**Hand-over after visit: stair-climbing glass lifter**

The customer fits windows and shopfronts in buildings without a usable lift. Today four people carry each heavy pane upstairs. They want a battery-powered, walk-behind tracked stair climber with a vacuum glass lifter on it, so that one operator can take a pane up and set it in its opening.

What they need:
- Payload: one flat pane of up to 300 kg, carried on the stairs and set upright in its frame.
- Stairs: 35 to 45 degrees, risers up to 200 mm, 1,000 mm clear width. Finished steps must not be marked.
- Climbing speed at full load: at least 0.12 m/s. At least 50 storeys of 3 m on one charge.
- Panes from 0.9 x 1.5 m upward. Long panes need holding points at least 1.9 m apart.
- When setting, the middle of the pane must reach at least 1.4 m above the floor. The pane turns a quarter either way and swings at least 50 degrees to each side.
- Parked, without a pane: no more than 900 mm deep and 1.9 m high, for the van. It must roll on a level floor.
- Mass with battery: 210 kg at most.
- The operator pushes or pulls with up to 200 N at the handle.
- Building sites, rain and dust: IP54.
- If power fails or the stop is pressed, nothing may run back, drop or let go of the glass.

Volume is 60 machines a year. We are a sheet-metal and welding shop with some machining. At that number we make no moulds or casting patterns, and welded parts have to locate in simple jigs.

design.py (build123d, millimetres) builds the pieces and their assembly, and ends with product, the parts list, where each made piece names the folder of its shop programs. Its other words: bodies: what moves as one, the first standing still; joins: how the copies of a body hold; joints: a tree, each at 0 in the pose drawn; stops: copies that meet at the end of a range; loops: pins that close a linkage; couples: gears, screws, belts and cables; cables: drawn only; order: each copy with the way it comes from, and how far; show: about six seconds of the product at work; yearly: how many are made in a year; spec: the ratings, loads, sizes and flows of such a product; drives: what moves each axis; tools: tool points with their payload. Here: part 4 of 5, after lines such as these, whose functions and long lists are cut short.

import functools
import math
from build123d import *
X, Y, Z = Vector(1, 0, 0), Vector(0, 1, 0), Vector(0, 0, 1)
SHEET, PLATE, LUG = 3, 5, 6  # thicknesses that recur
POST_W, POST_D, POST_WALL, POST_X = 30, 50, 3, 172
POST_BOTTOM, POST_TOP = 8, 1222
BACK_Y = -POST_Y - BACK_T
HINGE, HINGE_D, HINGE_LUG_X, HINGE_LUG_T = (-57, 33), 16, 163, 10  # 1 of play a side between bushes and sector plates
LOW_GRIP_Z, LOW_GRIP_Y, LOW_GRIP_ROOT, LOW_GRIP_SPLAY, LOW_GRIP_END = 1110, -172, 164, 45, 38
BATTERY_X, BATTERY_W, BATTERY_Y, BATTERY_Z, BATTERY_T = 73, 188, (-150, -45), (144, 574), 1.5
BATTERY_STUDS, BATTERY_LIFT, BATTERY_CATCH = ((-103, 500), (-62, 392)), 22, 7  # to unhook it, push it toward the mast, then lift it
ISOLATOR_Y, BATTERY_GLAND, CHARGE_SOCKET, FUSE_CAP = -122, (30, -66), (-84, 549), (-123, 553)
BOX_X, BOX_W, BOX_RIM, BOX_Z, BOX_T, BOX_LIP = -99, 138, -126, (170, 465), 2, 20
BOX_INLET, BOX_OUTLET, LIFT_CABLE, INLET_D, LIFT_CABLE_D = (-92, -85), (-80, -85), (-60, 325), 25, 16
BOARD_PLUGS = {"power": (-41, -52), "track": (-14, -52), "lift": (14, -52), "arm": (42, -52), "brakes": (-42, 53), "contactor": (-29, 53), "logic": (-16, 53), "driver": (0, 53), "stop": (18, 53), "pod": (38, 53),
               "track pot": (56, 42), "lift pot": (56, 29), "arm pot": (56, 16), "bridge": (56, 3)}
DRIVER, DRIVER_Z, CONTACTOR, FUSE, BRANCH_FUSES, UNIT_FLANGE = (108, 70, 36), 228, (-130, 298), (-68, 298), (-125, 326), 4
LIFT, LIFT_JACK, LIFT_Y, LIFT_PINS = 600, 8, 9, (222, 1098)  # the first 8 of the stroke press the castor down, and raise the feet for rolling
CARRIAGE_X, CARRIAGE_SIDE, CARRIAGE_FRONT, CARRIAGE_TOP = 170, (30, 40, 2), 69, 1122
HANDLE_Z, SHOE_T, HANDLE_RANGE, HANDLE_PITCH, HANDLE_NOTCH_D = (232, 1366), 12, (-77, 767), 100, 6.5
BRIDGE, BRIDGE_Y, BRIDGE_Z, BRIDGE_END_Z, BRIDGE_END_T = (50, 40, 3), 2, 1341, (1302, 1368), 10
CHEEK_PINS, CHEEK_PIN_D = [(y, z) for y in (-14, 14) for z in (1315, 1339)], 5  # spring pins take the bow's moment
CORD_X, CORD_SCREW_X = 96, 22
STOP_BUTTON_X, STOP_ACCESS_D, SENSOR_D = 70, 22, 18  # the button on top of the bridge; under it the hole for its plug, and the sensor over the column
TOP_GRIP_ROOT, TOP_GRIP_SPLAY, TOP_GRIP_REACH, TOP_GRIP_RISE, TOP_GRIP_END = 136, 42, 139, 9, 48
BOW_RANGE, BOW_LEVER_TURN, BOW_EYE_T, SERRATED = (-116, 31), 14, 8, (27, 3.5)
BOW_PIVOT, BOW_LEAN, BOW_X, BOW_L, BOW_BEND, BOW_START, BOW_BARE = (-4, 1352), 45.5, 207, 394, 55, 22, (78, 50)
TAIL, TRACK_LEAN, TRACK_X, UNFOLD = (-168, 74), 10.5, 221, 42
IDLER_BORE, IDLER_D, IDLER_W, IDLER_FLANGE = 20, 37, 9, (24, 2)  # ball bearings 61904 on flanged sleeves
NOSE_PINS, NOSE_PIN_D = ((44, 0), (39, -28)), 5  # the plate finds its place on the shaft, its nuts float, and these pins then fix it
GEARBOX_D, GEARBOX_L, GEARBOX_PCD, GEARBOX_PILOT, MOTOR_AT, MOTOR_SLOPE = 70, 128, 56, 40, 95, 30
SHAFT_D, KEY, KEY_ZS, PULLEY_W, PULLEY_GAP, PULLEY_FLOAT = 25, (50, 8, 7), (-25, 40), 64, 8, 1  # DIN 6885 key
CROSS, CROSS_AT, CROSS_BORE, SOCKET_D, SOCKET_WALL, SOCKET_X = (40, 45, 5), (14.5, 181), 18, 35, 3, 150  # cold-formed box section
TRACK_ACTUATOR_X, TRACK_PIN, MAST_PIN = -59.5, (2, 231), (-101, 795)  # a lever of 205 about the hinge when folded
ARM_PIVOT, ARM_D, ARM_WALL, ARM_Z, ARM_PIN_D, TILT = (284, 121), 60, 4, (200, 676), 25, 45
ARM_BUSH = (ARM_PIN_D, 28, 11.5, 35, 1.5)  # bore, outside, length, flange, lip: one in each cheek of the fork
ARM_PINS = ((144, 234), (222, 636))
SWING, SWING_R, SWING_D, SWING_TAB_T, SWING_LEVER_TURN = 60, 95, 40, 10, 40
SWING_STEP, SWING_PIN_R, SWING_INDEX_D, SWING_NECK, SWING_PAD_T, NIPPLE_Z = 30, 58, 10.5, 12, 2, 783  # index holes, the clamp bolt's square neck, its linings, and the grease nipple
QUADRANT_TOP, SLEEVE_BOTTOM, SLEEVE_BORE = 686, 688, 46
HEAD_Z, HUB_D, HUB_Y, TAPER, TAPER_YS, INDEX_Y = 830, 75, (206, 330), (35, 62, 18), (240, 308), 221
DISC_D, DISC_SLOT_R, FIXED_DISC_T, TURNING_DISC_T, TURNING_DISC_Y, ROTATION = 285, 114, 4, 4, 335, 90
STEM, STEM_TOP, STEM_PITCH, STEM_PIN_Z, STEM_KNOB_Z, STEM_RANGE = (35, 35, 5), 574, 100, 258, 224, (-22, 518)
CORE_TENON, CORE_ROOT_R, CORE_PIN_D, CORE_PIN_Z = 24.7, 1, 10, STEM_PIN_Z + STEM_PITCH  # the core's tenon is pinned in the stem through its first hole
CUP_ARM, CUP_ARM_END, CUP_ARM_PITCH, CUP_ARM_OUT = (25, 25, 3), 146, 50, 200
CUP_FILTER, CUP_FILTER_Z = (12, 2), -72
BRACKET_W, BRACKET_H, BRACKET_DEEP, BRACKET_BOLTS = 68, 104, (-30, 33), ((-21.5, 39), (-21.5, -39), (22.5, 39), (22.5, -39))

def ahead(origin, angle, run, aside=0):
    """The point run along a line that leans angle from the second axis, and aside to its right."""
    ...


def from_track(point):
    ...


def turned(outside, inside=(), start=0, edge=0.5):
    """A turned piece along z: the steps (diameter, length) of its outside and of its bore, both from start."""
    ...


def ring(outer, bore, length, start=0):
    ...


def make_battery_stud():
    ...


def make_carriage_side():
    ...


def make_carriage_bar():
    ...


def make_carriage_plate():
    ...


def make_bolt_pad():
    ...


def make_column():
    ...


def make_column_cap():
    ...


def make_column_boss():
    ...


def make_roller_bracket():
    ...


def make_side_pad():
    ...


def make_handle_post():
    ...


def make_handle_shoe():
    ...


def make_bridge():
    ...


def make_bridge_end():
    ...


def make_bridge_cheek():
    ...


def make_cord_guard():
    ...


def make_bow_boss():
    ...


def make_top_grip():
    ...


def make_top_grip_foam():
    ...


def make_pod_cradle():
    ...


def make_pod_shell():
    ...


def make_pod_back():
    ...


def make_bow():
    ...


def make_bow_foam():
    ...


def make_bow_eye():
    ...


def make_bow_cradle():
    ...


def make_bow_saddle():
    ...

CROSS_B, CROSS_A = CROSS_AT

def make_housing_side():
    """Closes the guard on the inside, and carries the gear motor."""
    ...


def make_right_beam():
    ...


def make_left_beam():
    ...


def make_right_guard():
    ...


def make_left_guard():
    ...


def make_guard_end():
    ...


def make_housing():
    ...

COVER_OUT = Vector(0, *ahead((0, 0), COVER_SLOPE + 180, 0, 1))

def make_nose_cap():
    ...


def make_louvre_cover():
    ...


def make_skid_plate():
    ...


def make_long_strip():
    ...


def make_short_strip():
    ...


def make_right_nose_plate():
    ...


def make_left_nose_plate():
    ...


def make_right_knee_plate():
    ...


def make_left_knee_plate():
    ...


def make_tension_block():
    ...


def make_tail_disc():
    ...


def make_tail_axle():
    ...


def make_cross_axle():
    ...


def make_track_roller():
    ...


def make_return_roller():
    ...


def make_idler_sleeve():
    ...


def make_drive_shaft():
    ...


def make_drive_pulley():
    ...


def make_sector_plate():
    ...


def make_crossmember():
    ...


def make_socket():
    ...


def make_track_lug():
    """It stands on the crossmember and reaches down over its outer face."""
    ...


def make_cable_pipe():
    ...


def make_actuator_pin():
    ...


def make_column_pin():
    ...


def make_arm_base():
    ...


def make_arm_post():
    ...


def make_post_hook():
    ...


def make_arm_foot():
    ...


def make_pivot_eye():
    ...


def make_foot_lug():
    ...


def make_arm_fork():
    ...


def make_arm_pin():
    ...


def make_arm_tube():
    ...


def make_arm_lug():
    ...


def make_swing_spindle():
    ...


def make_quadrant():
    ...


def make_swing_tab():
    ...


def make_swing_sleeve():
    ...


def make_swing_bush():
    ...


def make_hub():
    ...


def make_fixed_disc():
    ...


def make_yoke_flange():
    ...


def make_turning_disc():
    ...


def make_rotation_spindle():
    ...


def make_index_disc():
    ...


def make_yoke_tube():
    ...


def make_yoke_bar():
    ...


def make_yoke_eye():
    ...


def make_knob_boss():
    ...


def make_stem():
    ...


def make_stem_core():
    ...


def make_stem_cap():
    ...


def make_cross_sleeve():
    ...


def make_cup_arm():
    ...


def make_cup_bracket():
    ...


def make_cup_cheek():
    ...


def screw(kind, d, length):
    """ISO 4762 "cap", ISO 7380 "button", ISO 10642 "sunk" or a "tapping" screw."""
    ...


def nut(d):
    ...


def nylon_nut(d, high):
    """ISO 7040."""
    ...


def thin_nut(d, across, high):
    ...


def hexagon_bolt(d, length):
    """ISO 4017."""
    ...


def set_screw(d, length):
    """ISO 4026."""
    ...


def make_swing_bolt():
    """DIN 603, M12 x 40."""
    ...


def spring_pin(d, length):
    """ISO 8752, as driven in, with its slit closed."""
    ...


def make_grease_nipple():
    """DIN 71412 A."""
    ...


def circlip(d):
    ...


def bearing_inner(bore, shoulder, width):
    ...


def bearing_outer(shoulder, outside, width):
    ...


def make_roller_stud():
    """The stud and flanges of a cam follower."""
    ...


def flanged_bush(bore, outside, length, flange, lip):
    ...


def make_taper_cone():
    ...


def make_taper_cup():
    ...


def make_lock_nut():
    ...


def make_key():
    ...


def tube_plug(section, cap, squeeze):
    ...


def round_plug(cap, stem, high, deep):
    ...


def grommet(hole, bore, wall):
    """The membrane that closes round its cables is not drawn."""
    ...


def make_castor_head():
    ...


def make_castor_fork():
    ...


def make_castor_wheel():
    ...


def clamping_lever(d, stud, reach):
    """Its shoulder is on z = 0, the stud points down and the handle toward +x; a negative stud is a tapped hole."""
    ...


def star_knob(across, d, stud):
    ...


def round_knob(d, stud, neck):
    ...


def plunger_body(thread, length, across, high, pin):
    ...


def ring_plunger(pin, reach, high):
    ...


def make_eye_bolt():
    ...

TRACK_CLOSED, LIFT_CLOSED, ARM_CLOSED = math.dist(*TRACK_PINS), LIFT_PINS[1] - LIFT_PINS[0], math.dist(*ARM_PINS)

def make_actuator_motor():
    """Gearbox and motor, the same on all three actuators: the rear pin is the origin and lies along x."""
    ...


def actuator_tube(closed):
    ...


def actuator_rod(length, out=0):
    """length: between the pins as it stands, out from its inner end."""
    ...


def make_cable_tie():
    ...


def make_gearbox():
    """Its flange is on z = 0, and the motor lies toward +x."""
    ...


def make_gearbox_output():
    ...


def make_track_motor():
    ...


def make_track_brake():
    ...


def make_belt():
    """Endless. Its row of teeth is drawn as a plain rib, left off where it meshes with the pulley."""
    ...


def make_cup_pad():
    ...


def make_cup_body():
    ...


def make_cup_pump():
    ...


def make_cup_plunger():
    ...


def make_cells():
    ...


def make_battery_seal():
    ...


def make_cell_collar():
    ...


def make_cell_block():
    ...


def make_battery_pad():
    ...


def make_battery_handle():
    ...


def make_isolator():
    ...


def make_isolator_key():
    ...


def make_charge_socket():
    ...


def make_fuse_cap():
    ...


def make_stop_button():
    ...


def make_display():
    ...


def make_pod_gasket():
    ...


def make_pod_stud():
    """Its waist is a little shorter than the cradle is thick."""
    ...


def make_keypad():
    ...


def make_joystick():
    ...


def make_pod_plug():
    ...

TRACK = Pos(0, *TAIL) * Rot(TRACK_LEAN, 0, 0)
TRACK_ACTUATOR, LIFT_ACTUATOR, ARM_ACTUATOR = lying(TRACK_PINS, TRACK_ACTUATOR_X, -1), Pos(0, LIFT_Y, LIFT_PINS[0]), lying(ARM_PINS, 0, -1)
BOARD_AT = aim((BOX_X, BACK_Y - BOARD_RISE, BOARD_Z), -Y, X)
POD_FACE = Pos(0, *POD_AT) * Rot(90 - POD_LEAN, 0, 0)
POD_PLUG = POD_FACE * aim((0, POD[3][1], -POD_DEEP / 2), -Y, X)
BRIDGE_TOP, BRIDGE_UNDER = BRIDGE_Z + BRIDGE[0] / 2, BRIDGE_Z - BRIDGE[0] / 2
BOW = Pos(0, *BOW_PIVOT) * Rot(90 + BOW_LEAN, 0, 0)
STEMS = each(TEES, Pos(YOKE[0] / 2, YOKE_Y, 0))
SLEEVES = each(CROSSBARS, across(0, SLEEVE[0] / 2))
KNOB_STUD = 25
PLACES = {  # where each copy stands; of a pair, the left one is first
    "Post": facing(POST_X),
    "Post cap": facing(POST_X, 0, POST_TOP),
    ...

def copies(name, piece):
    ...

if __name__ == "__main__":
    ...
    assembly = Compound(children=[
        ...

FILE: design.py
        *copies("Battery stud", make_battery_stud()),  # Battery stud
        *copies("Cell pack", make_cells()),  # Cell pack
        *copies("Foam collar", make_cell_collar()),  # Foam collar
        *copies("Foam block", make_cell_block()),  # Foam block
        *copies("Tray seal", make_battery_seal()),  # Tray seal
        *copies("Catch pad", make_battery_pad()),  # Catch pad
        *copies("Battery screw", screw("tapping", 4.2, 9.5)),  # Battery screw
        *copies("Battery handle", make_battery_handle()),  # Battery handle
        *copies("Battery handle screw", screw("tapping", 4.2, 6.5)),  # Battery handle screw
        *copies("Isolator", make_isolator()),  # Isolator
        *copies("Panel nut", thin_nut(22, 27, 5)),  # Panel nut
        *copies("Isolator key", make_isolator_key()),  # Isolator key
        *copies("Battery gland", grommet(20, 12, BATTERY_T)),  # Battery gland
        *copies("Charge socket", make_charge_socket()),  # Charge socket
        *copies("Charge fuse", make_fuse_cap()),  # Charge fuse
        *copies("Holder nut", thin_nut(16, 19, 3)),  # Holder nut
        *copies("Carriage side", make_carriage_side()),  # Carriage side
        *copies("Carriage bar", make_carriage_bar()),  # Carriage bar
        *copies("Carriage plate", make_carriage_plate()),  # Carriage plate
        *copies("Bolt pad", make_bolt_pad()),  # Bolt pad
        *copies("Column", make_column()),  # Column
        *copies("Column cap", make_column_cap()),  # Column cap
        *copies("Column boss", make_column_boss()),  # Column boss
        *copies("Roller bracket", make_roller_bracket()),  # Roller bracket
        *copies("Roller spacer", ring(23, 12.2, SHEET)),  # Roller spacer
        *copies("Side pad", make_side_pad()),  # Side pad
        *copies("Roller nut", nut(12)),  # Roller nut
        *copies("Roller stud", make_roller_stud()),  # Roller stud
        *copies("Roller outer", bearing_outer(20, 32, 14)),  # Roller outer
        *copies("Carriage plug", tube_plug(CARRIAGE_SIDE, 3, 0.1)),  # Carriage plug
        *copies("Lift actuator motor", make_actuator_motor()),  # Lift actuator motor
        *copies("Lift actuator tube", actuator_tube(LIFT_CLOSED - LIFT_JACK)),  # Lift actuator tube
        *copies("Lift actuator rod", actuator_rod(LIFT_CLOSED, LIFT_JACK)),  # Lift actuator rod
        *copies("Track actuator motor", make_actuator_motor()),  # Track actuator motor
        *copies("Track actuator tube", actuator_tube(TRACK_CLOSED)),  # Track actuator tube
        *copies("Track actuator rod", actuator_rod(TRACK_CLOSED)),  # Track actuator rod
        *copies("Tie", make_cable_tie()),  # Tie
        *copies("Arm actuator motor", make_actuator_motor()),  # Arm actuator motor
        *copies("Arm actuator tube", actuator_tube(ARM_CLOSED)),  # Arm actuator tube
        *copies("Arm actuator rod", actuator_rod(ARM_CLOSED)),  # Arm actuator rod
        *copies("Actuator pin", make_actuator_pin()),  # Actuator pin
        *copies("Column pin", make_column_pin()),  # Column pin
        *copies("Pin circlip", circlip(12)),  # Pin circlip
        *copies("Handle post", make_handle_post()),  # Handle post
        *copies("Handle shoe", make_handle_shoe()),  # Handle shoe
        *copies("Shoe washer", ring(12, 6.4, 1.6)),  # Shoe washer
        *copies("Shoe screw", screw("cap", 6, 25)),  # Shoe screw
        *copies("Bridge", make_bridge()),  # Bridge
        *copies("Bridge end", make_bridge_end()),  # Bridge end
        *copies("Bridge cheek", make_bridge_cheek()),  # Bridge cheek
        *copies("Bridge screw", screw("sunk", 6, 35)),  # Bridge screw
        *copies("Cheek pin", spring_pin(CHEEK_PIN_D, 24)),  # Cheek pin
        *copies("Cord grommet", grommet(12, 4, BRIDGE[2])),  # Cord grommet
        *copies("Cord guard", make_cord_guard()),  # Cord guard
        *copies("Guard screw", screw("button", 3, 6)),  # Guard screw
        *copies("Bow boss", make_bow_boss()),  # Bow boss
        *copies("Top grip", make_top_grip()),  # Top grip
        *copies("Pod cradle", make_pod_cradle()),  # Pod cradle
        *copies("Top grip foam", make_top_grip_foam()),  # Top grip foam
        *copies("Stop button", make_stop_button()),  # Stop button
        *copies("Access cap", round_plug(26, STOP_ACCESS_D + 0.4, 1.2, BRIDGE[2])),  # Access cap
        *copies("Bridge sensor", turned([(SENSOR_D, 28), (22, 3)], start=-28)),  # Bridge sensor
        *copies("Pod shell", make_pod_shell()),  # Pod shell
        *copies("Pod back", make_pod_back()),  # Pod back
        *copies("Pod gasket", make_pod_gasket()),  # Pod gasket
        *copies("Pod screw", screw("tapping", 2.9, 9.5)),  # Pod screw
        *copies("Pod stud", make_pod_stud()),  # Pod stud
        *copies("Cradle screw", screw("tapping", 4.2, 16)),  # Cradle screw
        *copies("Display", make_display()),  # Display
        *copies("Keypad", make_keypad()),  # Keypad
        *copies("Joystick", make_joystick()),  # Joystick
        *copies("Pod plug", make_pod_plug()),  # Pod plug
        *copies("Socket nut", thin_nut(12, 14, 2.5)),  # Socket nut
        *copies("Bow", make_bow()),  # Bow
        *copies("Bow eye", make_bow_eye()),  # Bow eye
        *copies("Bow foam", make_bow_foam()),  # Bow foam
        *copies("Bow cradle", make_bow_cradle()),  # Bow cradle
        *copies("Bow saddle", make_bow_saddle()),  # Bow saddle
        *copies("Saddle nut", thin_nut(6, 11, 5)),  # Saddle nut
        *copies("Cradle knob", round_knob(6, 16, 10)),  # Cradle knob
        *copies("Serrated plate", ring(SERRATED[0], 8.2, SERRATED[1])),  # Serrated plate
        *copies("Bow washer", ring(16, 8.4, 1.6)),  # Bow washer
        *copies("Bow lever", clamping_lever(8, 25, 78)),  # Bow lever
        *copies("Left beam", make_left_beam()),  # Left beam
        *copies("Right beam", make_right_beam()),  # Right beam
        *copies("Left guard", make_left_guard()),  # Left guard
        *copies("Right guard", make_right_guard()),  # Right guard
        *copies("Housing side", make_housing_side()),  # Housing side
        *copies("Guard end", make_guard_end()),  # Guard end
        *copies("Housing", make_housing()),  # Housing
        *copies("Nose cap", make_nose_cap()),  # Nose cap
        *copies("Louvre cover", make_louvre_cover()),  # Louvre cover
        *copies("Skid plate", make_skid_plate()),  # Skid plate
        *copies("Cap screw", screw("tapping", 4.2, 9.5)),  # Cap screw
        *copies("Cover screw", screw("button", 4, 8)),  # Cover screw
        *copies("Skid screw", screw("button", 4, 8)),  # Skid screw
        *copies("Tension block", make_tension_block()),  # Tension block
        *copies("Tension screw", hexagon_bolt(6, 50)),  # Tension screw
        *copies("Tension nut", thin_nut(6, 10, 3)),  # Tension nut
        *copies("Long strip", make_long_strip()),  # Long strip
        *copies("Short strip", make_short_strip()),  # Short strip
        *copies("Strip screw", screw("tapping", 4.2, 19)),  # Strip screw
        *copies("Left nose plate", make_left_nose_plate()),  # Left nose plate
        *copies("Right nose plate", make_right_nose_plate()),  # Right nose plate
        *copies("Nose nut", thin_nut(6, 11, 5)),  # Nose nut
        *copies("Nose screw", screw("sunk", 6, 16)),  # Nose screw
        *copies("Nose pin", spring_pin(NOSE_PIN_D, 8)),  # Nose pin
        *copies("Left knee plate", make_left_knee_plate()),  # Left knee plate
        *copies("Right knee plate", make_right_knee_plate()),  # Right knee plate
        *copies("Knee screw", screw("sunk", 6, 16)),  # Knee screw
        *copies("Cross axle", make_cross_axle()),  # Cross axle
        *copies("Tail axle", make_tail_axle()),  # Tail axle
        *copies("Tail disc", make_tail_disc()),  # Tail disc
        *copies("Tail screw", screw("button", 8, 16)),  # Tail screw
        *copies("Track roller", make_track_roller()),  # Track roller
        *copies("Return roller", make_return_roller()),  # Return roller
        *copies("Idler inner", bearing_inner(IDLER_BORE, 25.5, IDLER_W)),  # Idler inner
        *copies("Idler outer", bearing_outer(25.5, IDLER_D, IDLER_W)),  # Idler outer
        *copies("Idler sleeve", make_idler_sleeve()),  # Idler sleeve
        *copies("Gearbox", make_gearbox()),  # Gearbox
        *copies("Gearbox output", make_gearbox_output()),  # Gearbox output
        *copies("Track motor", make_track_motor()),  # Track motor
        *copies("Track brake", make_track_brake()),  # Track brake
        *copies("Gearbox screw", screw("button", 5, 12)),  # Gearbox screw
        *copies("Drive shaft", make_drive_shaft()),  # Drive shaft
        *copies("Drive pulley", make_drive_pulley()),  # Drive pulley
        *copies("Key", make_key()),  # Key
        *copies("Nose inner", bearing_inner(17, 22.8, 10)),  # Nose inner
        *copies("Nose outer", bearing_outer(22.8, 35, 10)),  # Nose outer
        *copies("Belt", make_belt()),  # Belt
        *copies("Sector plate", make_sector_plate()),  # Sector plate
        *copies("Crossmember", make_crossmember()),  # Crossmember
        *copies("Socket", make_socket()),  # Socket
        *copies("Track lug", make_track_lug()),  # Track lug
        *copies("Cable pipe", make_cable_pipe()),  # Cable pipe
        *copies("Loom grommet", flanged_bush(16, CROSS_BORE + 0.3, 10, 23, 2)),  # Loom grommet
        *copies("Sector bolt", screw("button", 10, 20)),  # Sector bolt
        *copies("Sector nut", thin_nut(10, 17, 8)),  # Sector nut
        *copies("Arm base", make_arm_base()),  # Arm base
        *copies("Arm post", make_arm_post()),  # Arm post
        *copies("Post hook", make_post_hook()),  # Post hook
        *copies("Arm foot", make_arm_foot()),  # Arm foot
        *copies("Pivot eye", make_pivot_eye()),  # Pivot eye
        *copies("Foot lug", make_foot_lug()),  # Foot lug
        *copies("Base bolt", screw("button", 10, 20)),  # Base bolt
        *copies("Hook screw", screw("button", 8, 12)),  # Hook screw
        *copies("Castor head", make_castor_head()),  # Castor head
        *copies("Castor nut", thin_nut(12, 19, 10)),  # Castor nut
        *copies("Castor fork", make_castor_fork()),  # Castor fork
        *copies("Castor wheel", make_castor_wheel()),  # Castor wheel
        *copies("Arm bush", flanged_bush(*ARM_BUSH)),  # Arm bush
        *copies("Arm pin", make_arm_pin()),  # Arm pin
        *copies("Arm washer", ring(35, 10.5, 3)),  # Arm washer
        *copies("Arm pin screw", hexagon_bolt(10, 20)),  # Arm pin screw
        *copies("Arm set screw", set_screw(8, 10)),  # Arm set screw
        *copies("Arm fork", make_arm_fork()),  # Arm fork
        *copies("Arm tube", make_arm_tube()),  # Arm tube
        *copies("Arm lug", make_arm_lug()),  # Arm lug
        *copies("Swing spindle", make_swing_spindle()),  # Swing spindle
        *copies("Quadrant", make_quadrant()),  # Quadrant
        *copies("Swing sleeve", make_swing_sleeve()),  # Swing sleeve
        *copies("Swing bush", make_swing_bush()),  # Swing bush
        *copies("Swing tab", make_swing_tab()),  # Swing tab
        *copies("Swing plunger body", plunger_body(16, 20, 19, 8, 10)),  # Swing plunger body
        *copies("Swing plunger", ring_plunger(10, 28, 8)),  # Swing plunger
        *copies("Plunger nut", thin_nut(16, 24, 8)),  # Plunger nut
        *copies("Swing bolt", make_swing_bolt()),  # Swing bolt
        *copies("Swing lining", ring(32, 17.5, SWING_PAD_T)),  # Swing lining
        *copies("Swing washer", ring(24, 13, 2.5)),  # Swing washer
        *copies("Swing lever", clamping_lever(12, -22, 108)),  # Swing lever
        *copies("Grease nipple", make_grease_nipple()),  # Grease nipple
        *copies("Hub", make_hub()),  # Hub
        *copies("Index disc", make_index_disc()),  # Index disc
        *copies("Fixed disc", make_fixed_disc()),  # Fixed disc
        *copies("Turning disc", make_turning_disc()),  # Turning disc
        *copies("Yoke flange", make_yoke_flange()),  # Yoke flange
        *copies("Rotation spindle", make_rotation_spindle()),  # Rotation spindle
        *copies("Taper cup", make_taper_cup()),  # Taper cup
        *copies("Taper cone", make_taper_cone()),  # Taper cone
        *copies("Lock nut", make_lock_nut()),  # Lock nut
        *copies("Hub cap", round_plug(HUB_D - 2, TAPER[1] + 0.4, 3, 6)),  # Hub cap
        *copies("Spindle washer", ring(28, 8.4, 3)),  # Spindle washer
        *copies("Spindle screw", screw("button", 8, 16)),  # Spindle screw
        *copies("Index boss", ring(22, 16, 18, -18)),  # Index boss
        *copies("Hub plunger body", plunger_body(16, 20, 19, 8, 10)),  # Hub plunger body
        *copies("Hub plunger", ring_plunger(10, 28, 8)),  # Hub plunger
        *copies("Lever washer", ring(20, 10.5, 2)),  # Lever washer
        *copies("Disc lever", clamping_lever(10, 20, 92)),  # Disc lever
        *copies("Disc washer", ring(24, 10.5, 1)),  # Disc washer
        *copies("Yoke tube", make_yoke_tube()),  # Yoke tube
        *copies("Yoke bar", make_yoke_bar()),  # Yoke bar
        *copies("Yoke screw", screw("cap", 12, 20)),  # Yoke screw
        *copies("Yoke eye", make_yoke_eye()),  # Yoke eye
        *copies("Yoke stop nut", thin_nut(8, 14, 6.5)),  # Yoke stop nut
        *copies("Yoke stop screw", screw("button", 8, 14)),  # Yoke stop screw
        *copies("Knob boss", make_knob_boss()),  # Knob boss
        *copies("Star knob", star_knob(50, 10, KNOB_STUD)),  # Star knob
        *copies("Ring plunger body", plunger_body(0, 0, 14, 18, 6)),  # Ring plunger body
        *copies("Ring plunger", ring_plunger(6, 6, 18)),  # Ring plunger
        *copies("Stem", make_stem()),  # Stem
        *copies("Stem core", make_stem_core()),  # Stem core
        *copies("Stem cap", make_stem_cap()),  # Stem cap
        *copies("Core pin", spring_pin(CORE_PIN_D, STEM[0])),  # Core pin
        *copies("Eye bolt", make_eye_bolt()),  # Eye bolt
        *copies("Cross sleeve", make_cross_sleeve()),  # Cross sleeve
        *copies("Cup arm", make_cup_arm()),  # Cup arm
        *copies("Cup bracket", make_cup_bracket()),  # Cup bracket
        *copies("Cup cheek", make_cup_cheek()),  # Cup cheek
        *copies("Cup bolt", screw("cap", 5, 75)),  # Cup bolt
        *copies("Cup spacer", ring(8, 5.3, BRACKET_W - 2 * SHEET)),  # Cup spacer
        *copies("Cup nut", nylon_nut(5, 6.2)),  # Cup nut
        *copies("Cup pad", make_cup_pad()),  # Cup pad
        *copies("Cup filter", ring(CUP_FILTER[0], 0, CUP_FILTER[1])),  # Cup filter
        *copies("Cup body", make_cup_body()),  # Cup body
        *copies("Cup pump", make_cup_pump()),  # Cup pump
        *copies("Cup plunger", make_cup_plunger()),  # Cup plunger
    ])


# ---------------------------------------------------------------- the product
STEEL, STAINLESS, ACETAL = "mild steel S235", "stainless steel 304", "acetal (POM)"
PIN_STEEL = "alloy steel 42CrMo4"  # bar bought quenched and tempered
CORE_STEEL = "stainless steel 420"  # bar bought quenched and tempered, 1.4021 +QT800; it is not welded
FRAME_STEEL, RAIL_ALLOY, ROLLER_ALLOY = "structural steel S355", "aluminium 7075-T6", "aluminium 6061-T6"
ORANGE, BRUSHED, ZINC, GREEN = "#f07c0a paint", "stainless steel", "zinc steel", "#10a878 plastic"
GEARMOTOR = "dc gear motor 24 V 450 W, 37.5 rpm, 90 N m, right-angle 80:1, keyed hollow output with lip seals, 2 N m spring-applied brake, Hall encoder, IP65"
ACTUATOR = "electric linear actuator 24 V 12 A, {} N, {} mm/s, stroke {}, self-locking, end switches, potentiometer, hand-crank socket, IP66"
LIFT_UNIT, TRACK_UNIT, ARM_UNIT = ACTUATOR.format(6000, 12, LIFT), ACTUATOR.format(18000, 4.5, 250), ACTUATOR.format(18000, 4.5, 150)
CUP = "hand-pump suction cup 200, 75 kg, with spring plunger, check valve and release"
CASTOR = "heavy-duty swivel castor 60 x 40, polyurethane on a steel centre, M12 stem, 300 kg"
MINI_PLUNGER = "mini index plunger M10x1, pin 5, travel 5, for thin walls"
RING_PLUNGER = "weld-on index plunger with pull ring, pin 6, travel 6, stainless"
RING_INDEX = "index plunger M16x1.5, short, with pull ring, pin 10, travel 8, stainless"
CAM_FOLLOWER = "cam follower KR32-PP, 32 x 14, M12x1.5 stud, sealed needle bearing, 13 kN static"
TAPER_BEARING = "taper roller bearing 32007, 35 x 62 x 18"
IDLER_BEARING = "deep groove ball bearing 61904-2RS, sealed, 20 x 37 x 9"


def made(folder, material, finish, **more):
    return {"folder": folder, "material": material, "finish": finish, **more}


def bought(name, material, finish, grams, **more):
    return {"bought": name, "material": material, "finish": finish, "grams": grams, **more}


def locked(size):
    """A screw that is ordered with a locking patch on its thread."""
    return {"bought": f"{size} with thread lock patch"}


def thread(male, d, pitch, start, end):
    return {"male": male, "d": d, "pitch": pitch, "from": [0, 0, start], "to": [0, 0, end]}


def named(*names):
    """Copies by name: "Post" is all of them, ("Hook", 5, 6) only those."""
    rows = [(name, *range(1, len(PLACES[name]) + 1)) if isinstance(name, str) else name for name in names]
    return [f"{name}-{k}" for name, *numbers in rows for k in numbers]


def numbered(k, *names):
    return [f"{name}-{k}" for name in names]


def spot(place):
    return [round(v, 3) for v in place.position]


def way(place, axis=Z):
    return [round(v, 6) for v in (Location((0, 0, 0), place.orientation) * Pos(axis)).position]


def join(how, ones, others):
    """Each of ones to the same share of others."""
    ones, others = named(ones), named(others)
    count = max(len(ones), len(others))
    return [[ones[k * len(ones) // count], others[k * len(others) // count], how] for k in range(count)]


def joins(how, *pairs):
    return [row for ones, others in pairs for row in join(how, ones, others)]


def joint(name, kind, on, moves, at, axis, span=None, **more):
    return {"name": name, "type": kind, "on": on, "moves": moves, "at": list(at), "axis": list(axis), **({"range": list(span)} if span else {}), **more}


def own_axis(name, kind, on, piece, k, span=None, **more):
    """A joint along the z axis of a copy, that moves the body of the same name."""
    place = PLACES[piece][k - 1]
    return joint(name, kind, on, name, spot(place), way(place), span, **more)


def put(names, direction, travel, **more):
    return [{"put": names if isinstance(names, list) else named(names), "from": list(direction), "travel": travel, **more}]


def axial(names, travel, *mates, axis=Z):
    """Each copy along its own axis, with the other parts of its unit; from behind if travel is negative."""
    steps = []
    for copy in named(names):
        name, k = copy.rsplit("-", 1)
        steps += put(numbered(k, name, *mates), way(PLACES[name][int(k) - 1], axis * math.copysign(1, travel)), abs(travel))
    return steps


def sideways(names, travel):
    """Left ones from the left, right ones from the right."""
    copies = named(names)
    return put(copies[::2], -X, travel) + put(copies[1::2], X, travel)


def group(name, first, *steps):
    return [{"group": name, "steps": [{"put": first if isinstance(first, list) else [first]}] + [step for some in steps for step in some]}]


def in_place(names, how):
    return [{"put": [copy], "in_place": how} for copy in named(names)]


def pinned(pin, clip, length, out):
    """A pin is brought in from out and pushed home toward -x; its circlip follows."""
    return [{"put": named(pin), "path": [[length, 0, 0], list(out * 200)]}, *axial(clip, 10)]


def pulled(k):
    return {f"Ring plunger-{k}": way(PLACES["Ring plunger"][k - 1], Z * 6)}


def unit(prefix):
    return numbered(1, f"{prefix} actuator motor", f"{prefix} actuator tube", f"{prefix} actuator rod")


SIDES, ENDS, CORNERS = ("left", "right"), ("upper", "lower"), ("upper left", "upper right", "lower right", "lower left")
IDLERS = [(f"{side} {name}", piece, k + first, 4 * n + 2 * k + 1) for n, (name, piece, first) in enumerate((("tail roller", "Track roller", 1), ("knee roller", "Track roller", 3), ("return roller", "Return roller", 1))) for k, side in enumerate(SIDES)]
ALONG_TRACK, TO_MAST, OFF_COVER = (Vector(way(TRACK, axis)) for axis in (Z, Y, COVER_OUT))

BODIES = {
    "mast": named("Post"),
    "carriage": named("Carriage side", "Carriage bar", "Carriage plate", "Bolt pad", "Column", "Column cap", "Column boss", "Roller bracket", "Roller stud", "Roller spacer", "Side pad", "Roller nut", "Carriage plug", ("Rivet nut", 3, 4), ("Strap knob", 3, 4),
                      ("Hook", 5, 6, 7, 8), "Lift actuator rod", "Column pin", "Arm base", "Arm post", "Post hook", "Arm foot", "Pivot eye", "Foot lug", "Base bolt", "Hook screw", "Castor head", "Castor nut", "Arm pin", "Arm washer", "Arm pin screw", "Arm set screw", ("Actuator pin", 4), ("Pin circlip", 4, 6)),
    **{f"lift roller {k}": [f"Roller outer-{k}"] for k in range(1, 5)},
    **{f"{side} wheel": [f"Wheel-{k}"] for k, side in enumerate(SIDES, 1)},
    "castor swivel": named("Castor fork"),
    "castor wheel": named("Castor wheel"),
    "track frame": named("Left beam", "Right beam", "Left guard", "Right guard", "Guard end", "Housing", "Housing side", "Nose cap", "Louvre cover", "Skid plate", "Cap screw", "Cover screw", "Skid screw", "Tension block", "Tension screw", "Tension nut", "Long strip", "Short strip",
                         "Strip screw", "Left nose plate", "Right nose plate", "Nose nut", "Nose screw", "Nose pin", "Left knee plate", "Right knee plate", "Knee screw", "Cross axle", "Tail axle", "Tail disc", "Tail screw", "Idler inner", "Idler sleeve", "Gearbox", "Track motor",
                         "Track brake", "Gearbox screw", "Nose outer", "Belt", "Sector plate", "Crossmember", "Socket", "Track lug", "Cable pipe", "Loom grommet", "Sector bolt", "Sector nut", "Hinge pin", "Hinge circlip", ("Actuator pin", 2), ("Pin circlip", 2)),
    **{f"{side} track": numbered(k, "Gearbox output", "Drive shaft", "Drive pulley", "Nose inner") + named(("Key", 2 * k - 1, 2 * k)) for k, side in enumerate(SIDES, 1)},
    **{name: named((piece, k), ("Idler outer", first, first + 1)) for name, piece, k, first in IDLERS},
    "track actuator": named("Track actuator motor", "Track actuator tube", "Tie"),
    "track rod": named("Track actuator rod"),
    "arm actuator": named("Arm actuator motor", "Arm actuator tube"),
    "arm rod": named("Arm actuator rod"),
    "arm": named("Arm fork", "Arm tube", "Arm lug", "Swing spindle", "Quadrant", "Arm bush", ("Actuator pin", 5), ("Pin circlip", 5)),
    "head": named("Swing sleeve", "Swing bush", "Swing tab", "Swing plunger body", "Plunger nut", "Swing bolt", "Swing lining", "Swing washer", "Swing lever", "Grease nipple", "Hub", "Fixed disc", "Taper cup", "Hub cap", "Index boss", "Hub plunger body"),
    "swing pin": named("Swing plunger"),
    "hub pin": named("Hub plunger"),
    "yoke": named("Turning disc", "Yoke flange", "Rotation spindle", "Taper cone", "Lock nut", "Index disc", "Spindle washer", "Spindle screw", "Disc lever", "Lever washer", "Disc washer", "Yoke tube", "Yoke bar", "Yoke screw", "Yoke eye", "Yoke stop nut", "Yoke stop screw", ("Knob boss", 1, 2), ("Star knob", 1, 2), ("Ring plunger body", 1, 2)),
    **{f"{end} tee": numbered(k, "Stem", "Stem core", "Stem cap", "Core pin", "Eye bolt") + named(("Cross sleeve", 2 * k - 1, 2 * k), *[(name, 2 * k + 1, 2 * k + 2) for name in ("Knob boss", "Star knob", "Ring plunger body")]) for k, end in enumerate(ENDS, 1)},
    **{f"{name} pin": [f"Ring plunger-{k}"] for k, name in enumerate(ENDS + CORNERS, 1)},
    **{f"{corner} cup": numbered(k, "Cup arm", "Cup bracket", "Cup cheek", "Cup pad", "Cup filter", "Cup body", "Cup pump") + named(("Cup spacer", 2 * k - 1, 2 * k), *[(name, *range(4 * k - 3, 4 * k + 1)) for name in ("Cup bolt", "Cup nut")]) for k, corner in enumerate(CORNERS, 1)},
    **{f"{corner} pump": [f"Cup plunger-{k}"] for k, corner in enumerate(CORNERS, 1)},
    "handle": named("Handle post", "Handle shoe", "Shoe washer", "Shoe screw", "Bridge", "Bridge end", "Bridge cheek", "Bridge screw", ("Hook", 9, 10), "Cord guard", "Cord grommet", "Bow boss", ("Serrated plate", 1, 2), "Top grip", "Pod cradle", "Top grip foam", "Stop button",
                    "Cheek pin", "Guard screw", "Access cap", "Bridge sensor", "Bow washer", "Bow lever"),
    "pod": named("Pod shell", "Pod back", "Pod gasket", "Pod screw", "Pod stud", "Cradle screw", "Display", "Keypad", "Joystick", ("Panel nut", 2), "Pod plug", "Socket nut"),
    **{f"{side} handle pin": [f"Handle plunger-{k}"] for k, side in enumerate(SIDES, 1)},
    "bow": named("Bow", "Bow eye", ("Serrated plate", 3, 4), "Bow foam", "Bow cradle", "Bow saddle", "Saddle nut", "Cradle knob"),
}

# The roller nuts and the stop screws of the yoke are set with liquid thread locker.
JOINS = joins(
    "weld",
    ("Post", "Foot front"), ("Post", "Foot rear"), ("Post", "Foot bar"), ("Foot front", "Foot rear"), ("Foot front", "Foot bar"), ("Foot rear", "Foot bar"), ("Post cap", "Post"), ("Post", "Top bar"), ("Post", "Mid bar"),
    ("Top cheek", "Post"), ("Top cheek", "Top bar"), ("Gusset", "Post"), ("Gusset", "Mid bar"), ("Mast lug", "Mid bar"), ("Lift lug", "Foot bar"), ("Hinge lug", "Post"), ("Wheel fork", "Foot rear"), (("Hook", 1, 2), "Post"),
    (("Hook", 3, 4), "Top cheek"), ("Lever boss", "Post"), ("Low grip", "Top bar"), ("Low grip", "Low cradle"), ("Post", "Back plate"), ("Box top", "Back plate"), ("Box bottom", "Back plate"), ("Box side", "Back plate"), ("Box side", "Box top"), ("Box side", "Box bottom"), ("Battery hook", "Back plate"),
    ("Battery stud", "Battery shell"),
    (("Carriage side", 1), "Carriage bar"), (("Carriage side", 2), "Carriage bar"), ("Carriage side", "Carriage plate"), (("Carriage bar", 1, 2, 3), "Carriage plate"), ("Bolt pad", "Carriage plate"), (("Carriage bar", 3, 4), "Column"),
    ("Column cap", "Column"), ("Column boss", "Column"), ("Roller bracket", ("Carriage bar", 2, 3)), (("Hook", 5, 6), "Carriage side"), (("Hook", 7, 8), "Carriage side"),
    ("Bridge end", "Bridge"), ("Top grip", "Bridge"), ("Top grip", "Pod cradle"), ("Bow boss", "Bridge cheek"), (("Hook", 9, 10), "Bridge cheek"), ("Bow eye", "Bow"), (("Serrated plate", 1, 2), "Bow boss"), (("Serrated plate", 3, 4), "Bow eye"), ("Bow cradle", "Bow saddle"), ("Saddle nut", "Bow saddle"),
    ("Housing side", "Housing"), (("Housing side", 1), "Left guard"), (("Housing side", 2), "Right guard"), (("Housing side", 1), "Left beam"), (("Housing side", 2), "Right beam"), ("Guard end", "Housing side"), ("Left beam", "Left guard"), ("Right beam", "Right guard"), (("Guard end", 1), "Left guard"), (("Guard end", 2), "Right guard"), (("Tension block", 1, 2), "Left beam"), (("Tension block", 3, 4), "Right beam"),
    (("Sector nut", 1, 3, 5), "Left beam"), (("Sector nut", 2, 4, 6), "Right beam"), (("Nose nut", 1, 3), "Left guard"), (("Nose nut", 2, 4), "Right guard"), ("Sector plate", "Crossmember"), ("Socket", "Crossmember"), ("Track lug", "Crossmember"), ("Cable pipe", "Crossmember"),
    ("Arm post", "Arm base"), ("Castor nut", "Arm base"), ("Post hook", "Arm post"), ("Arm foot", "Arm base"), ("Arm foot", "Arm post"), ("Pivot eye", "Arm foot"), ("Foot lug", "Arm foot"), ("Foot lug", "Arm post"),
    ("Arm fork", "Arm tube"), ("Arm lug", "Arm tube"), ("Swing spindle", "Arm tube"), ("Quadrant", "Swing spindle"), ("Swing tab", "Swing sleeve"), ("Hub", "Swing sleeve"), ("Fixed disc", "Hub"), ("Index boss", "Hub"), ("Yoke flange", "Rotation spindle"), ("Turning disc", "Yoke flange"),
    (("Yoke tube", 1), ("Yoke tube", 2)), (("Yoke bar", 1), "Yoke tube"), (("Yoke bar", 2), "Yoke tube"), (("Knob boss", 1, 2), "Yoke tube"), (("Ring plunger body", 1, 2), "Yoke tube"),

    ("Yoke eye", "Yoke tube"), ("Yoke stop nut", "Yoke tube"), ("Stem cap", "Stem"), ("Cross sleeve", "Stem"), (("Cross sleeve", 1, 3), ("Cross sleeve", 2, 4)), (("Knob boss", 3, 4, 5, 6), "Cross sleeve"), (("Ring plunger body", 3, 4, 5, 6), "Cross sleeve"), ("Cup bracket", "Cup arm"),
) + joins(
    "press",
    (("Hole plug", 1, 3, 5, 7, 2, 4, 6, 8), "Post"), ("Post foot", "Post"), ("Carriage plug", "Carriage side"), ("Hinge bush", "Hinge lug"), ("Arm bush", "Arm fork"), ("Swing bush", "Swing sleeve"), ("Taper cup", "Hub"), ("Hub cap", "Hub"),
    (("Idler outer", *range(1, 9)), "Track roller"), (("Idler outer", *range(9, 13)), "Return roller"), ("Idler sleeve", "Idler inner"), ("Nose inner", "Drive shaft"), (("Nose outer", 1), "Left nose plate"), (("Nose outer", 2), "Right nose plate"),
    ("Key", "Drive shaft"), ("Loom grommet", "Crossmember"), ("Access cap", "Bridge"),
    *[(("Rail pin", *range(1, 13, 2), *range(2, 13, 2)), name) for name in ("Rail", "Post")], ("Cheek pin", "Bridge cheek"), ("Cheek pin", "Handle post"), ("Core pin", "Stem"), ("Core pin", "Stem core"),
    *[(("Nose pin", k, k + 2), f"{side} {name}") for k, side in ((1, "Left"), (2, "Right")) for name in ("nose plate", "guard")],
    ("Isolator key", "Isolator"), ("Charge socket", "Battery shell"),  # the key is held by its bayonet and the socket by its own clips
) + joins(
    "glue",
    ("Low grip foam", "Low grip"), ("Top grip foam", "Top grip"), ("Bow foam", "Bow"), ("Keypad", "Pod shell"), ("Display", "Pod shell"), ("Lid gasket", "Box cover"),
    ("Pod gasket", "Pod back"), ("Tray seal", "Battery tray"), ("Foam collar", "Cell pack"), ("Foam block", "Cell pack"), ("Catch pad", "Back plate"),
) + joins("tie", ("Tie", "Track actuator tube")) + joins("crimp", (("Rivet nut", 1, 2), "Post"), (("Rivet nut", 3, 4), "Carriage side"))

# The controller lets the lift rise only with the bridge 100 clear of the column, and with the tracks swung out as a counterweight or the mast leaning back.
LIFT_FREE = {"left handle pin": 5, "right handle pin": 5, "handle": 600, "mast tilt": 12}
TRACK_AXIS, ARM_ROD_AXIS = way(TRACK_ACTUATOR), way(ARM_ACTUATOR)
JOINTS = [
    joint("mast tilt", "hinge", "mast", "track frame", (0, *HINGE), X, (0, UNFOLD)),
    joint("track actuator", "hinge", "track frame", "track actuator", spot(TRACK_ACTUATOR), X),
    joint("track rod", "slide", "track actuator", "track rod", (TRACK_ACTUATOR_X, *MAST_PIN), TRACK_AXIS, (0, 250)),  # its end switch is set to the end of the tilt, 203 out
    *[own_axis(f"{side} track", "hinge", "track frame", "Drive pulley", k) | {"axis": [1, 0, 0]} for k, side in enumerate(SIDES, 1)],
    *[own_axis(name, "hinge", "track frame", piece, k) | {"axis": [1, 0, 0]} for name, piece, k, _ in IDLERS],
    joint("lift", "slide", "mast", "carriage", (0, LIFT_Y, LIFT_PINS[1]), Z, (-LIFT_JACK, LIFT - LIFT_JACK), after=LIFT_FREE),
    *[own_axis(f"lift roller {k}", "hinge", "carriage", "Roller outer", k) for k in range(1, 5)],
    joint("arm tilt", "hinge", "carriage", "arm", (0, *ARM_PIVOT), -X, (0, TILT)),
    joint("arm actuator", "hinge", "carriage", "arm actuator", spot(ARM_ACTUATOR), X),
    joint("arm rod", "slide", "arm actuator", "arm rod", (0, *ARM_PINS[1]), ARM_ROD_AXIS, (0, 150)),  # its end switch is set to the end of the tilt, 137 out
    joint("side swing", "hinge", "arm", "head", (0, ARM_PIVOT[0], SLEEVE_BOTTOM), Z, (-SWING, SWING), after={"swing pin": 8}, holds_by=["Swing lining-1", "Quadrant-1"]),  # the lever clamps 600 N m at any angle, and brakes it as it is eased
    own_axis("swing pin", "slide", "head", "Swing plunger", 1, (0, 8), holds_by=["Swing plunger-1", "Swing plunger body-1"]),
    joint("pane rotation", "hinge", "head", "yoke", (0, HUB_Y[1], HEAD_Z), Y, (-ROTATION, ROTATION), after={"hub pin": 8}, holds_by=["Disc washer-1", "Fixed disc-1"]),  # clamped at any angle, and pinned at the quarter turns
    own_axis("hub pin", "slide", "head", "Hub plunger", 1, (0, 8), holds_by=["Hub plunger-1", "Hub plunger body-1"]),
    *[own_axis(f"{end} tee", "slide", "yoke", "Stem", k, STEM_RANGE, after={f"{end} pin": 6, **({**LIFT_FREE, "lift": 400} if end == "lower" else {})}, holds_by=[f"Star knob-{k}", f"Stem core-{k}"]) for k, end in enumerate(ENDS, 1)],
    *[joint(f"{corner} cup", "slide", f"{corner.split()[0]} tee", f"{corner} cup", spot(SLEEVES[k - 1]), way(SLEEVES[k - 1], -Z), (-94, CUP_ARM_OUT), after={f"{corner} pin": 6}, holds_by=[f"Star knob-{k + 2}", f"Cup arm-{k}"], comes_out=True) for k, corner in enumerate(CORNERS, 1)],
    *[own_axis(f"{name} pin", "slide", "yoke" if k < 3 else f"{name.split()[0]} tee", "Ring plunger", k, (0, 6), holds_by=numbered(k, "Ring plunger", "Ring plunger body")) for k, name in enumerate(ENDS + CORNERS, 1)],
    *[own_axis(f"{corner} pump", "slide", f"{corner} cup", "Cup plunger", k, (-24, 0), holds_by=numbered(k, "Cup plunger", "Cup pump")) for k, corner in enumerate(CORNERS, 1)],
    joint("handle", "slide", "mast", "handle", (POST_X, 0, POST_TOP), Z, HANDLE_RANGE, after={f"{side} handle pin": 5 for side in SIDES}, holds_by=["Handle lever-2", "Handle post-2"]),
    *[own_axis(f"{side} handle pin", "slide", "mast", "Handle plunger", k, (0, 5), holds_by=numbered(k, "Handle plunger", "Handle plunger body")) for k, side in enumerate(SIDES, 1)],
    joint("bow", "hinge", "handle", "bow", (0, *BOW_PIVOT), X, BOW_RANGE, holds_by=["Serrated plate-2", "Serrated plate-4"]),  # their teeth mesh, and are not drawn
    joint("pod", "slide", "handle", "pod", spot(POD_FACE), way(POD_FACE, Y), (0, 70), holds_by=["Pod stud-1", "Pod cradle-1"], comes_out=True),
    *[own_axis(f"{side} wheel", "hinge", "mast", "Wheel", k) for k, side in enumerate(SIDES, 1)],
    own_axis("castor swivel", "hinge", "carriage", "Castor fork", 1),
    own_axis("castor wheel", "hinge", "castor swivel", "Castor wheel", 1),
]

ORDER = [
    # the mast is welded
    {"put": ["Foot front-1"]}, *put("Foot rear", -Y, 20), *put("Foot bar", Z, 20), *sideways("Post", 20), *put("Post cap", Z, 20), *put(named("Top bar", "Mid bar", "Back plate", "Hinge lug", "Wheel fork"), -Y, 20), *put("Lift lug", Z, 20),
    *sideways("Top cheek", 20), *sideways("Gusset", 20), *sideways(("Hook", 1, 2, 3, 4), 20), *sideways("Lever boss", 20), *put(named("Mast lug", "Box top", "Box bottom", "Battery hook"), -Y, 20), *put("Box side", -Y, 110),
    *axial("Low grip", 30, axis=Vector(*ahead((0, 0), 180 - LOW_GRIP_SPLAY, 1))), *put("Low cradle", -Y, 50), *in_place("Low grip foam", "opened"),
    # the controller
    *axial("Inlet grommet", 20), *axial("Outlet grommet", 20), *axial("Lift grommet", 20), *put(named("Traction driver", "Contactor", "Main fuse", "Branch fuses", "Standoff"), -Y, 120), *put("Unit screw", -Y, 120), *put("Board", -Y, 120), *put("Board screw", -Y, 120),
    *put(named("Supply plug", "Arm plug"), Z, 30), *put("Plug screw", Z, 110), *group("lid", "Box cover-1", put("Lid gasket", Y, 10)), *put("Lid spacer", -Y, 10), *put(["@lid"], -Y, 20), *axial("Box screw", 15),
    # the lift
    *put(("Rail", 1), X, 100), *put(("Rail", 2), -X, 100), *axial("Rail screw", 40), *axial("Rail pin", 30), *axial("Hole plug", 10), *put("Conduit clip", -X, 10), *axial("Clip screw", 15), *put(unit("Lift"), Y, 100), *pinned(("Actuator pin", 1), ("Pin circlip", 1), 46, Y),
    *group("carriage", "Carriage plate-1", put(named("Carriage side", "Bolt pad"), -Y, 20), put("Carriage bar", -Y, 50), put(named("Column", "Roller bracket"), -Y, 20), axial("Column boss", 25), put("Column cap", Z, 20), sideways(("Hook", 5, 6, 7, 8), 20),
           axial("Roller spacer", 10), axial("Side pad", 10), axial("Roller stud", 30, "Roller outer"), axial("Roller nut", 20), axial("Carriage plug", 20), axial(("Rivet nut", 3, 4), 20), axial(("Strap knob", 3, 4), 20)),
    *put(["@carriage"], Z, 1250), *pinned("Column pin", ("Pin circlip", 6), 76, Z),
    # the handle
    *[step for k in (1, 2) for step in group(f"handle post {k}", f"Handle post-{k}", put(("Handle shoe", k), -Z, 10), put(("Shoe washer", 2 * k - 1, 2 * k), -Z, 10), put(("Shoe screw", 2 * k - 1, 2 * k), -Z, 30)) + put([f"@handle post {k}"], -Z, 1400)],
    *axial("Handle stop screw", 10), *axial("Post foot", 20), *axial(("Rivet nut", 1, 2), 20), *axial(("Strap knob", 1, 2), 20), *axial("Handle lever", 60), *axial("Handle plunger body", 20, "Handle plunger"),
    *group("bridge", "Bridge-1", sideways("Bridge end", 20), axial("Top grip", 30, axis=Vector(*ahead((0, 0), 180 - TOP_GRIP_SPLAY, 1))), put("Pod cradle", Z, 120), in_place("Top grip foam", "opened"), axial("Stop button", 40),
           axial("Access cap", 10), axial("Bridge sensor", 35), axial("Cord grommet", 15), put("Cord guard", -Y, 20), axial("Guard screw", 10)),
    *put(["@bridge"], Z, 100),
    *[step for k, out in ((1, -X), (2, X)) for step in group(f"cheek {k}", f"Bridge cheek-{k}", put([f"Bow boss-{k}", f"Hook-{k + 8}"], out, 20), axial(("Serrated plate", k), 10)) + put([f"@cheek {k}"], out, 20)], *axial("Bridge screw", 40), *axial("Cheek pin", 30),
    *group("pod", "Pod shell-1", axial("Display", -40), axial("Keypad", 10), axial("Joystick", 25), axial(("Panel nut", 2), 40), axial("Pod plug", 15), [{"put": named("Socket nut"), "path": [way(POD_PLUG, Z * -7), way(POD_FACE, Z * -40)]}], axial("Pod gasket", -20), axial("Pod back", -20), axial("Pod screw", 15),
           axial("Pod stud", 10), axial("Cradle screw", 20)), *put(["@pod"], way(POD_FACE, Y), 120),
    *group("bow", "Bow-1", axial("Bow eye", -30, axis=Y), axial(("Serrated plate", 3, 4), -10), axial("Bow saddle", -30), axial("Bow cradle", 20), axial("Saddle nut", 10), axial("Cradle knob", 25), in_place("Bow foam", "opened")), *put(["@bow"], way(BOW, Y), 60), *axial("Bow washer", 10), *axial("Bow lever", 30),
    # wheels and battery
    *[step for k in (1, 2) for step in group(f"wheel {k}", f"Wheel-{k}", axial(("Wheel tube", k), 50)) + put([f"@wheel {k}"], -Y, 120)], *axial("Wheel bolt", 80), *axial("Wheel nut", 20), *axial("Hinge bush", -15),
    *group("battery", "Battery tray-1", put("Tray seal", -Y, 120), axial("Isolator", -12), axial(("Panel nut", 1), 10), axial("Isolator key", 20), axial("Battery gland", 10),
           group("pack", "Cell pack-1", put(("Foam collar", 1), -Z, 130), put(("Foam collar", 2), Z, 150)), [{"put": ["@pack"], "path": [[0, 0, 4], [0, -120, 0]]}], put("Foam block", -X, 70),
           group("shell", "Battery shell-1", axial("Battery stud", 10), axial("Charge socket", 30), axial("Charge fuse", 35), axial("Holder nut", 35)), put(["@shell"], -Y, 120), axial("Battery screw", 15),
           axial("Battery handle", 10), axial("Battery handle screw", 10)),
    *put("Catch pad", -Y, 20), {"put": ["@battery"], "path": [[0, BATTERY_CATCH, 0], [0, 0, BATTERY_LIFT], [0, -150, 0]]},
    # the track unit
    *group("track unit", "Housing-1", sideways("Housing side", 20), put("Left guard", -X, 20), put("Right guard", X, 20), put("Guard end", -ALONG_TRACK, 60), put(named("Left beam", "Right beam"), -ALONG_TRACK, 30), sideways("Tension block", 15),
           put(named("Sector nut", "Nose nut"), -TO_MAST, 250),
           *[group(name, f"{piece}-{k}", *[group(f"idler bearing {j}", numbered(j, "Idler inner", "Idler outer"), axial(("Idler sleeve", j), 40)) + put([f"@idler bearing {j}"], way(PLACES["Idler sleeve"][j - 1]), 40) for j in (first, first + 1)])
             for name, piece, k, first in IDLERS],
           *[put([f"@{side} return roller"], -TO_MAST, 160) for side in SIDES], axial(("Cross axle", 3, 4), -90),
           *[[{"put": numbered(k, "Gearbox", "Gearbox output", "Track motor", "Track brake"), "path": [list(inward * (PULLEY_GAP + 0.5)), list(OFF_COVER * 200)]}] for k, inward in ((1, X), (2, -X))], axial("Gearbox screw", 20),
           # each endless belt is laid round its pulley and two rollers on the bench, and goes into the open side of its beam with them
           *[group(f"{side} belt", f"Drive pulley-{k}", *[put([f"@{side} {name} roller"], -TO_MAST, 160) for name in ("knee", "tail")], in_place(("Belt", k), "wound")) + put([f"@{side} belt"], -TO_MAST, 260) for k, side in enumerate(SIDES, 1)],
           axial(("Cross axle", 1, 2), -90), axial("Tail axle", 110), axial("Tail disc", 20), axial("Tail screw", 20), axial("Tension nut", 10), axial("Tension screw", 55),
           # each shaft is pressed with its bearing into its nose plate on the bench, and then slides into pulley and gearbox
           *[group(f"nose {k}", f"{side} nose plate-1", group(f"shaft {k}", f"Drive shaft-{k}", axial(("Key", 2 * k - 1, 2 * k), 10), axial(("Nose inner", k), 15, "Nose outer")), put([f"@shaft {k}"], -out, 30)) + put([f"@nose {k}"], out, 160)
             for k, side, out in ((1, "Left", -X), (2, "Right", X))],
           axial("Nose screw", 15), axial("Nose pin", 15), put("Long strip", -TO_MAST, 40), axial("Short strip", -40, axis=Y), axial("Strip screw", 25),
           put("Left knee plate", -X, 10), put("Right knee plate", X, 10), axial("Knee screw", 20),
           group("cradle", "Crossmember-1", put("Cable pipe", (ALONG_TRACK - X).normalized(), 30), sideways("Sector plate", 20), put("Socket", -ALONG_TRACK, 20), put("Track lug", ALONG_TRACK, 40), axial("Loom grommet", 15)),
           [{"put": ["@cradle"], "path": [list(ALONG_TRACK * -10), list(TO_MAST * 200)]}], axial("Sector bolt", 22),
           put("Skid plate", -TO_MAST, 60), axial("Skid screw", 15), put("Louvre cover", OFF_COVER, 40), axial(("Cover screw", 1, 2, 3), 10), put("Nose cap", way(TRACK, Vector(0, *ahead((0, 0), MOTOR_SLOPE, 1))), 120), axial("Cap screw", 10), axial(("Cover screw", 4, 5, 6), 10),
           put(unit("Track"), TO_MAST, 150), axial(("Actuator pin", 2), -50), axial(("Pin circlip", 2), 10), in_place("Tie", "tied")),
    *put(["@track unit"], -Y, 300), *axial("Hinge pin", -30), *[{"put": [f"Hinge circlip-{k}"], "path": [list(inward * 4), [0, 0, -60]]} for k, inward in ((1, X), (2, -X))], *axial(("Actuator pin", 3), -50), *axial(("Pin circlip", 3), 10),
    # the glass arm
    *group("arm base", "Arm base-1", put("Arm post", Z, 20), put(named("Post hook", "Castor nut"), Z, 20), put("Arm foot", Z, 20), put("Pivot eye", Y, 40), put("Foot lug", Z, 20), put(named("Castor head", "Castor fork", "Castor wheel"), -Z, 30)),
    *put(["@arm base"], Y, 100), *axial("Base bolt", 25), *axial("Hook screw", 15), *put(unit("Arm"), ARM_ROD_AXIS, 50), *axial(("Actuator pin", 4), -50), *axial(("Pin circlip", 4), 10),
    *group("arm", "Arm tube-1", put("Arm fork", -Z, 25), put("Swing spindle", Z, 30), put("Quadrant", Z, 110), put("Arm lug", -Y, 20), [{"put": [f"Arm bush-{k}"], "path": [list(inward * 12), [0, 0, -60]]} for k, inward in ((1, X), (2, -X))]),
    *put(["@arm"], Y, 100), *axial("Arm pin", -70), *axial("Arm washer", 10), *axial("Arm pin screw", 25), *axial("Arm set screw", 20), *axial(("Actuator pin", 5), -50), *axial(("Pin circlip", 5), 10),
    *group("head", "Swing sleeve-1", put("Hub", Z, 30), put("Swing tab", -Y, 30), put("Fixed disc", Y, 20), put("Index boss", Z, 20), put("Swing bush", -Z, 95), put("Plunger nut", Z, 20), axial("Swing plunger body", 40, "Swing plunger"), axial("Grease nipple", 10),
           put(("Taper cup", 1), -Y, 60), put(("Taper cup", 2), Y, 40),
           group("spindle", "Rotation spindle-1", put("Yoke flange", -Y, 140), put("Turning disc", -Y, 140), put(("Taper cone", 2), -Y, 125)), put("Disc washer", Y, 10), put(["@spindle"], Y, 140), put(("Taper cone", 1), -Y, 60), put("Lock nut", -Y, 40),
           put("Index disc", -Y, 40), axial("Spindle washer", 20), axial("Spindle screw", 30), put("Hub cap", -Y, 15), axial("Lever washer", 10), axial("Disc lever", 25), axial("Hub plunger body", 35, "Hub plunger")),
    *put(["@head"], Z, 120), *put(("Swing lining", 1), -Y, 40), *group("swing bolt", "Swing bolt-1", put(("Swing lining", 2), Z, 45)), {"put": ["@swing bolt"], "path": [[0, 0, -39], [80, 0, 0]]},
    *put("Swing washer", Z, 25), {"put": named("Swing lever"), "path": [[0, 0, 20], [-120, 0, 0]]},
    # the cup frame
    *group("yoke", "Yoke tube-1", put(("Yoke tube", 2), -X, 20), put("Yoke bar", -Y, 20), axial("Yoke eye", 15, axis=X), axial("Yoke stop nut", 10), axial(("Knob boss", 1, 2), 15), axial(("Star knob", 1, 2), 30), axial(("Ring plunger body", 1, 2), 15, "Ring plunger"),
           *[group(f"tee {k}", f"Stem-{k}", axial(("Stem cap", k), 10), axial(("Eye bolt", k), 15), put(("Cross sleeve", 2 * k - 1), Y, 20), put(("Cross sleeve", 2 * k), Y, 20),
                   axial(("Knob boss", 2 * k + 1, 2 * k + 2), 15), axial(("Star knob", 2 * k + 1, 2 * k + 2), 30), axial(("Ring plunger body", 2 * k + 1, 2 * k + 2), 15, "Ring plunger"),
                   axial(("Stem core", k), -100), axial(("Core pin", k), 40)) + put([f"@tee {k}"], way(STEMS[k - 1]), 680, aside=pulled(k)) for k in (1, 2)],
           axial("Yoke stop screw", 20)),
    *put(["@yoke"], Y, 30), *axial("Yoke screw", 30),
    *[step for k in range(1, 5) for step in group(f"cup {k}", f"Cup arm-{k}", axial(("Cup bracket", k), -20, axis=X), put(numbered(k, "Cup pad", "Cup filter", "Cup body", "Cup pump", "Cup plunger"), Y, 70), put(("Cup spacer", 2 * k - 1, 2 * k), -Y, 30), axial(("Cup cheek", k), -20, axis=X),
                                                 axial(("Cup bolt", *range(4 * k - 3, 4 * k + 1)), 90), axial(("Cup nut", *range(4 * k - 3, 4 * k + 1)), 15)) + put([f"@cup {k}"], way(SLEEVES[k - 1], -Z), 320, aside=pulled(k + 2))],
]


def run(body, *points):
    return [(body, Vector(*point)) for point in points]


def on_track(*points):
    return run("track frame", *[(x, *from_track((b, a))) for x, b, a in points])


def at(body, place, *points):
    return run(body, *[tuple((place * Pos(*point)).position) for point in points])


def to_board(plug):
    """Into the plug of that name on the controller board; an actuator's cable ends on top of its terminal."""
    return at("mast", BOARD_AT, (*BOARD_PLUGS[plug], 34), (*BOARD_PLUGS[plug], 14 if plug in ("track", "lift", "arm") else 1.6))


def coil(x, top, bottom):
    """A coiled cord that hangs behind the mast."""
    return run("mast", *[(*ahead((x, COIL_Y), 90 * k, COIL_R), top - k * COIL_PITCH / 4) for k in range(4 * round((top - bottom) / COIL_PITCH) + 1)])


def cable(d, finish, *parts):
    """At each point it heads from the point before toward the point after."""
    points = [point for part in parts for point in part]
    ways = [(here - points[max(k - 1, 0)][1]) / max((here - points[max(k - 1, 0)][1]).length, 1) + (after - here) / max((after - here).length, 1) for k, ((_, here), (_, after)) in enumerate(zip(points, points[1:] + points[-1:]))]
    return {"d": d, "finish": finish, "through": [[body, [round(v, 2) for v in point], [round(v, 3) for v in heading.normalized()]] for (body, point), heading in zip(points, ways)]}


def through_inlet(dx, dy):
    x, y = BOX_INLET
    return run("mast", (x + dx, y + dy, BOX_Z[1] + 25), (x + dx, y + dy, BOX_Z[1] - 8))


def through_gland(dy):
    x, y = BATTERY_X + BATTERY_GLAND[0], BATTERY_GLAND[1] + dy
    return run("mast", (x, y, BATTERY_Z[1] - 12), (x, y, BATTERY_Z[1] + 4))


def branch(one, other):
    """The thin cores of a cable, from where it comes to one plug of the board on to another."""
    (x1, y1), (x2, y2) = BOARD_PLUGS[one], BOARD_PLUGS[other]
    return cable(2.5, BLACK, at("mast", BOARD_AT, (x1, y1, 30), ((x1 + x2) / 2, (y1 + y2) / 2, 42)), to_board(other))


def handle_cord(side):
    return run("handle", (side * (CORD_X - 7), 9, BRIDGE_Z - 6), (side * CORD_X, -8, BRIDGE_Z), (side * CORD_X, -21, BRIDGE_Z), (side * CORD_X, -25, BRIDGE_Z), (side * CORD_X, -33, BRIDGE_Z - 8), (side * CORD_X, -35, BRIDGE_Z - 26), (side * CORD_X, -44, BRIDGE_Z - 90))


BLACK, RED, COIL_Y, COIL_R, COIL_PITCH = "black rubber", "red plastic", -82, 10.5, 12
CONDUIT_END, FUSE_ROW, DRIVER_TOP = CROSS_A - CROSS[0] / 2 - 2, BACK_Y - 28, BACK_Y - DRIVER[2]
STOP_CONTACTS = run("handle", (STOP_BUTTON_X, BRIDGE_Y, BRIDGE_TOP - 30))
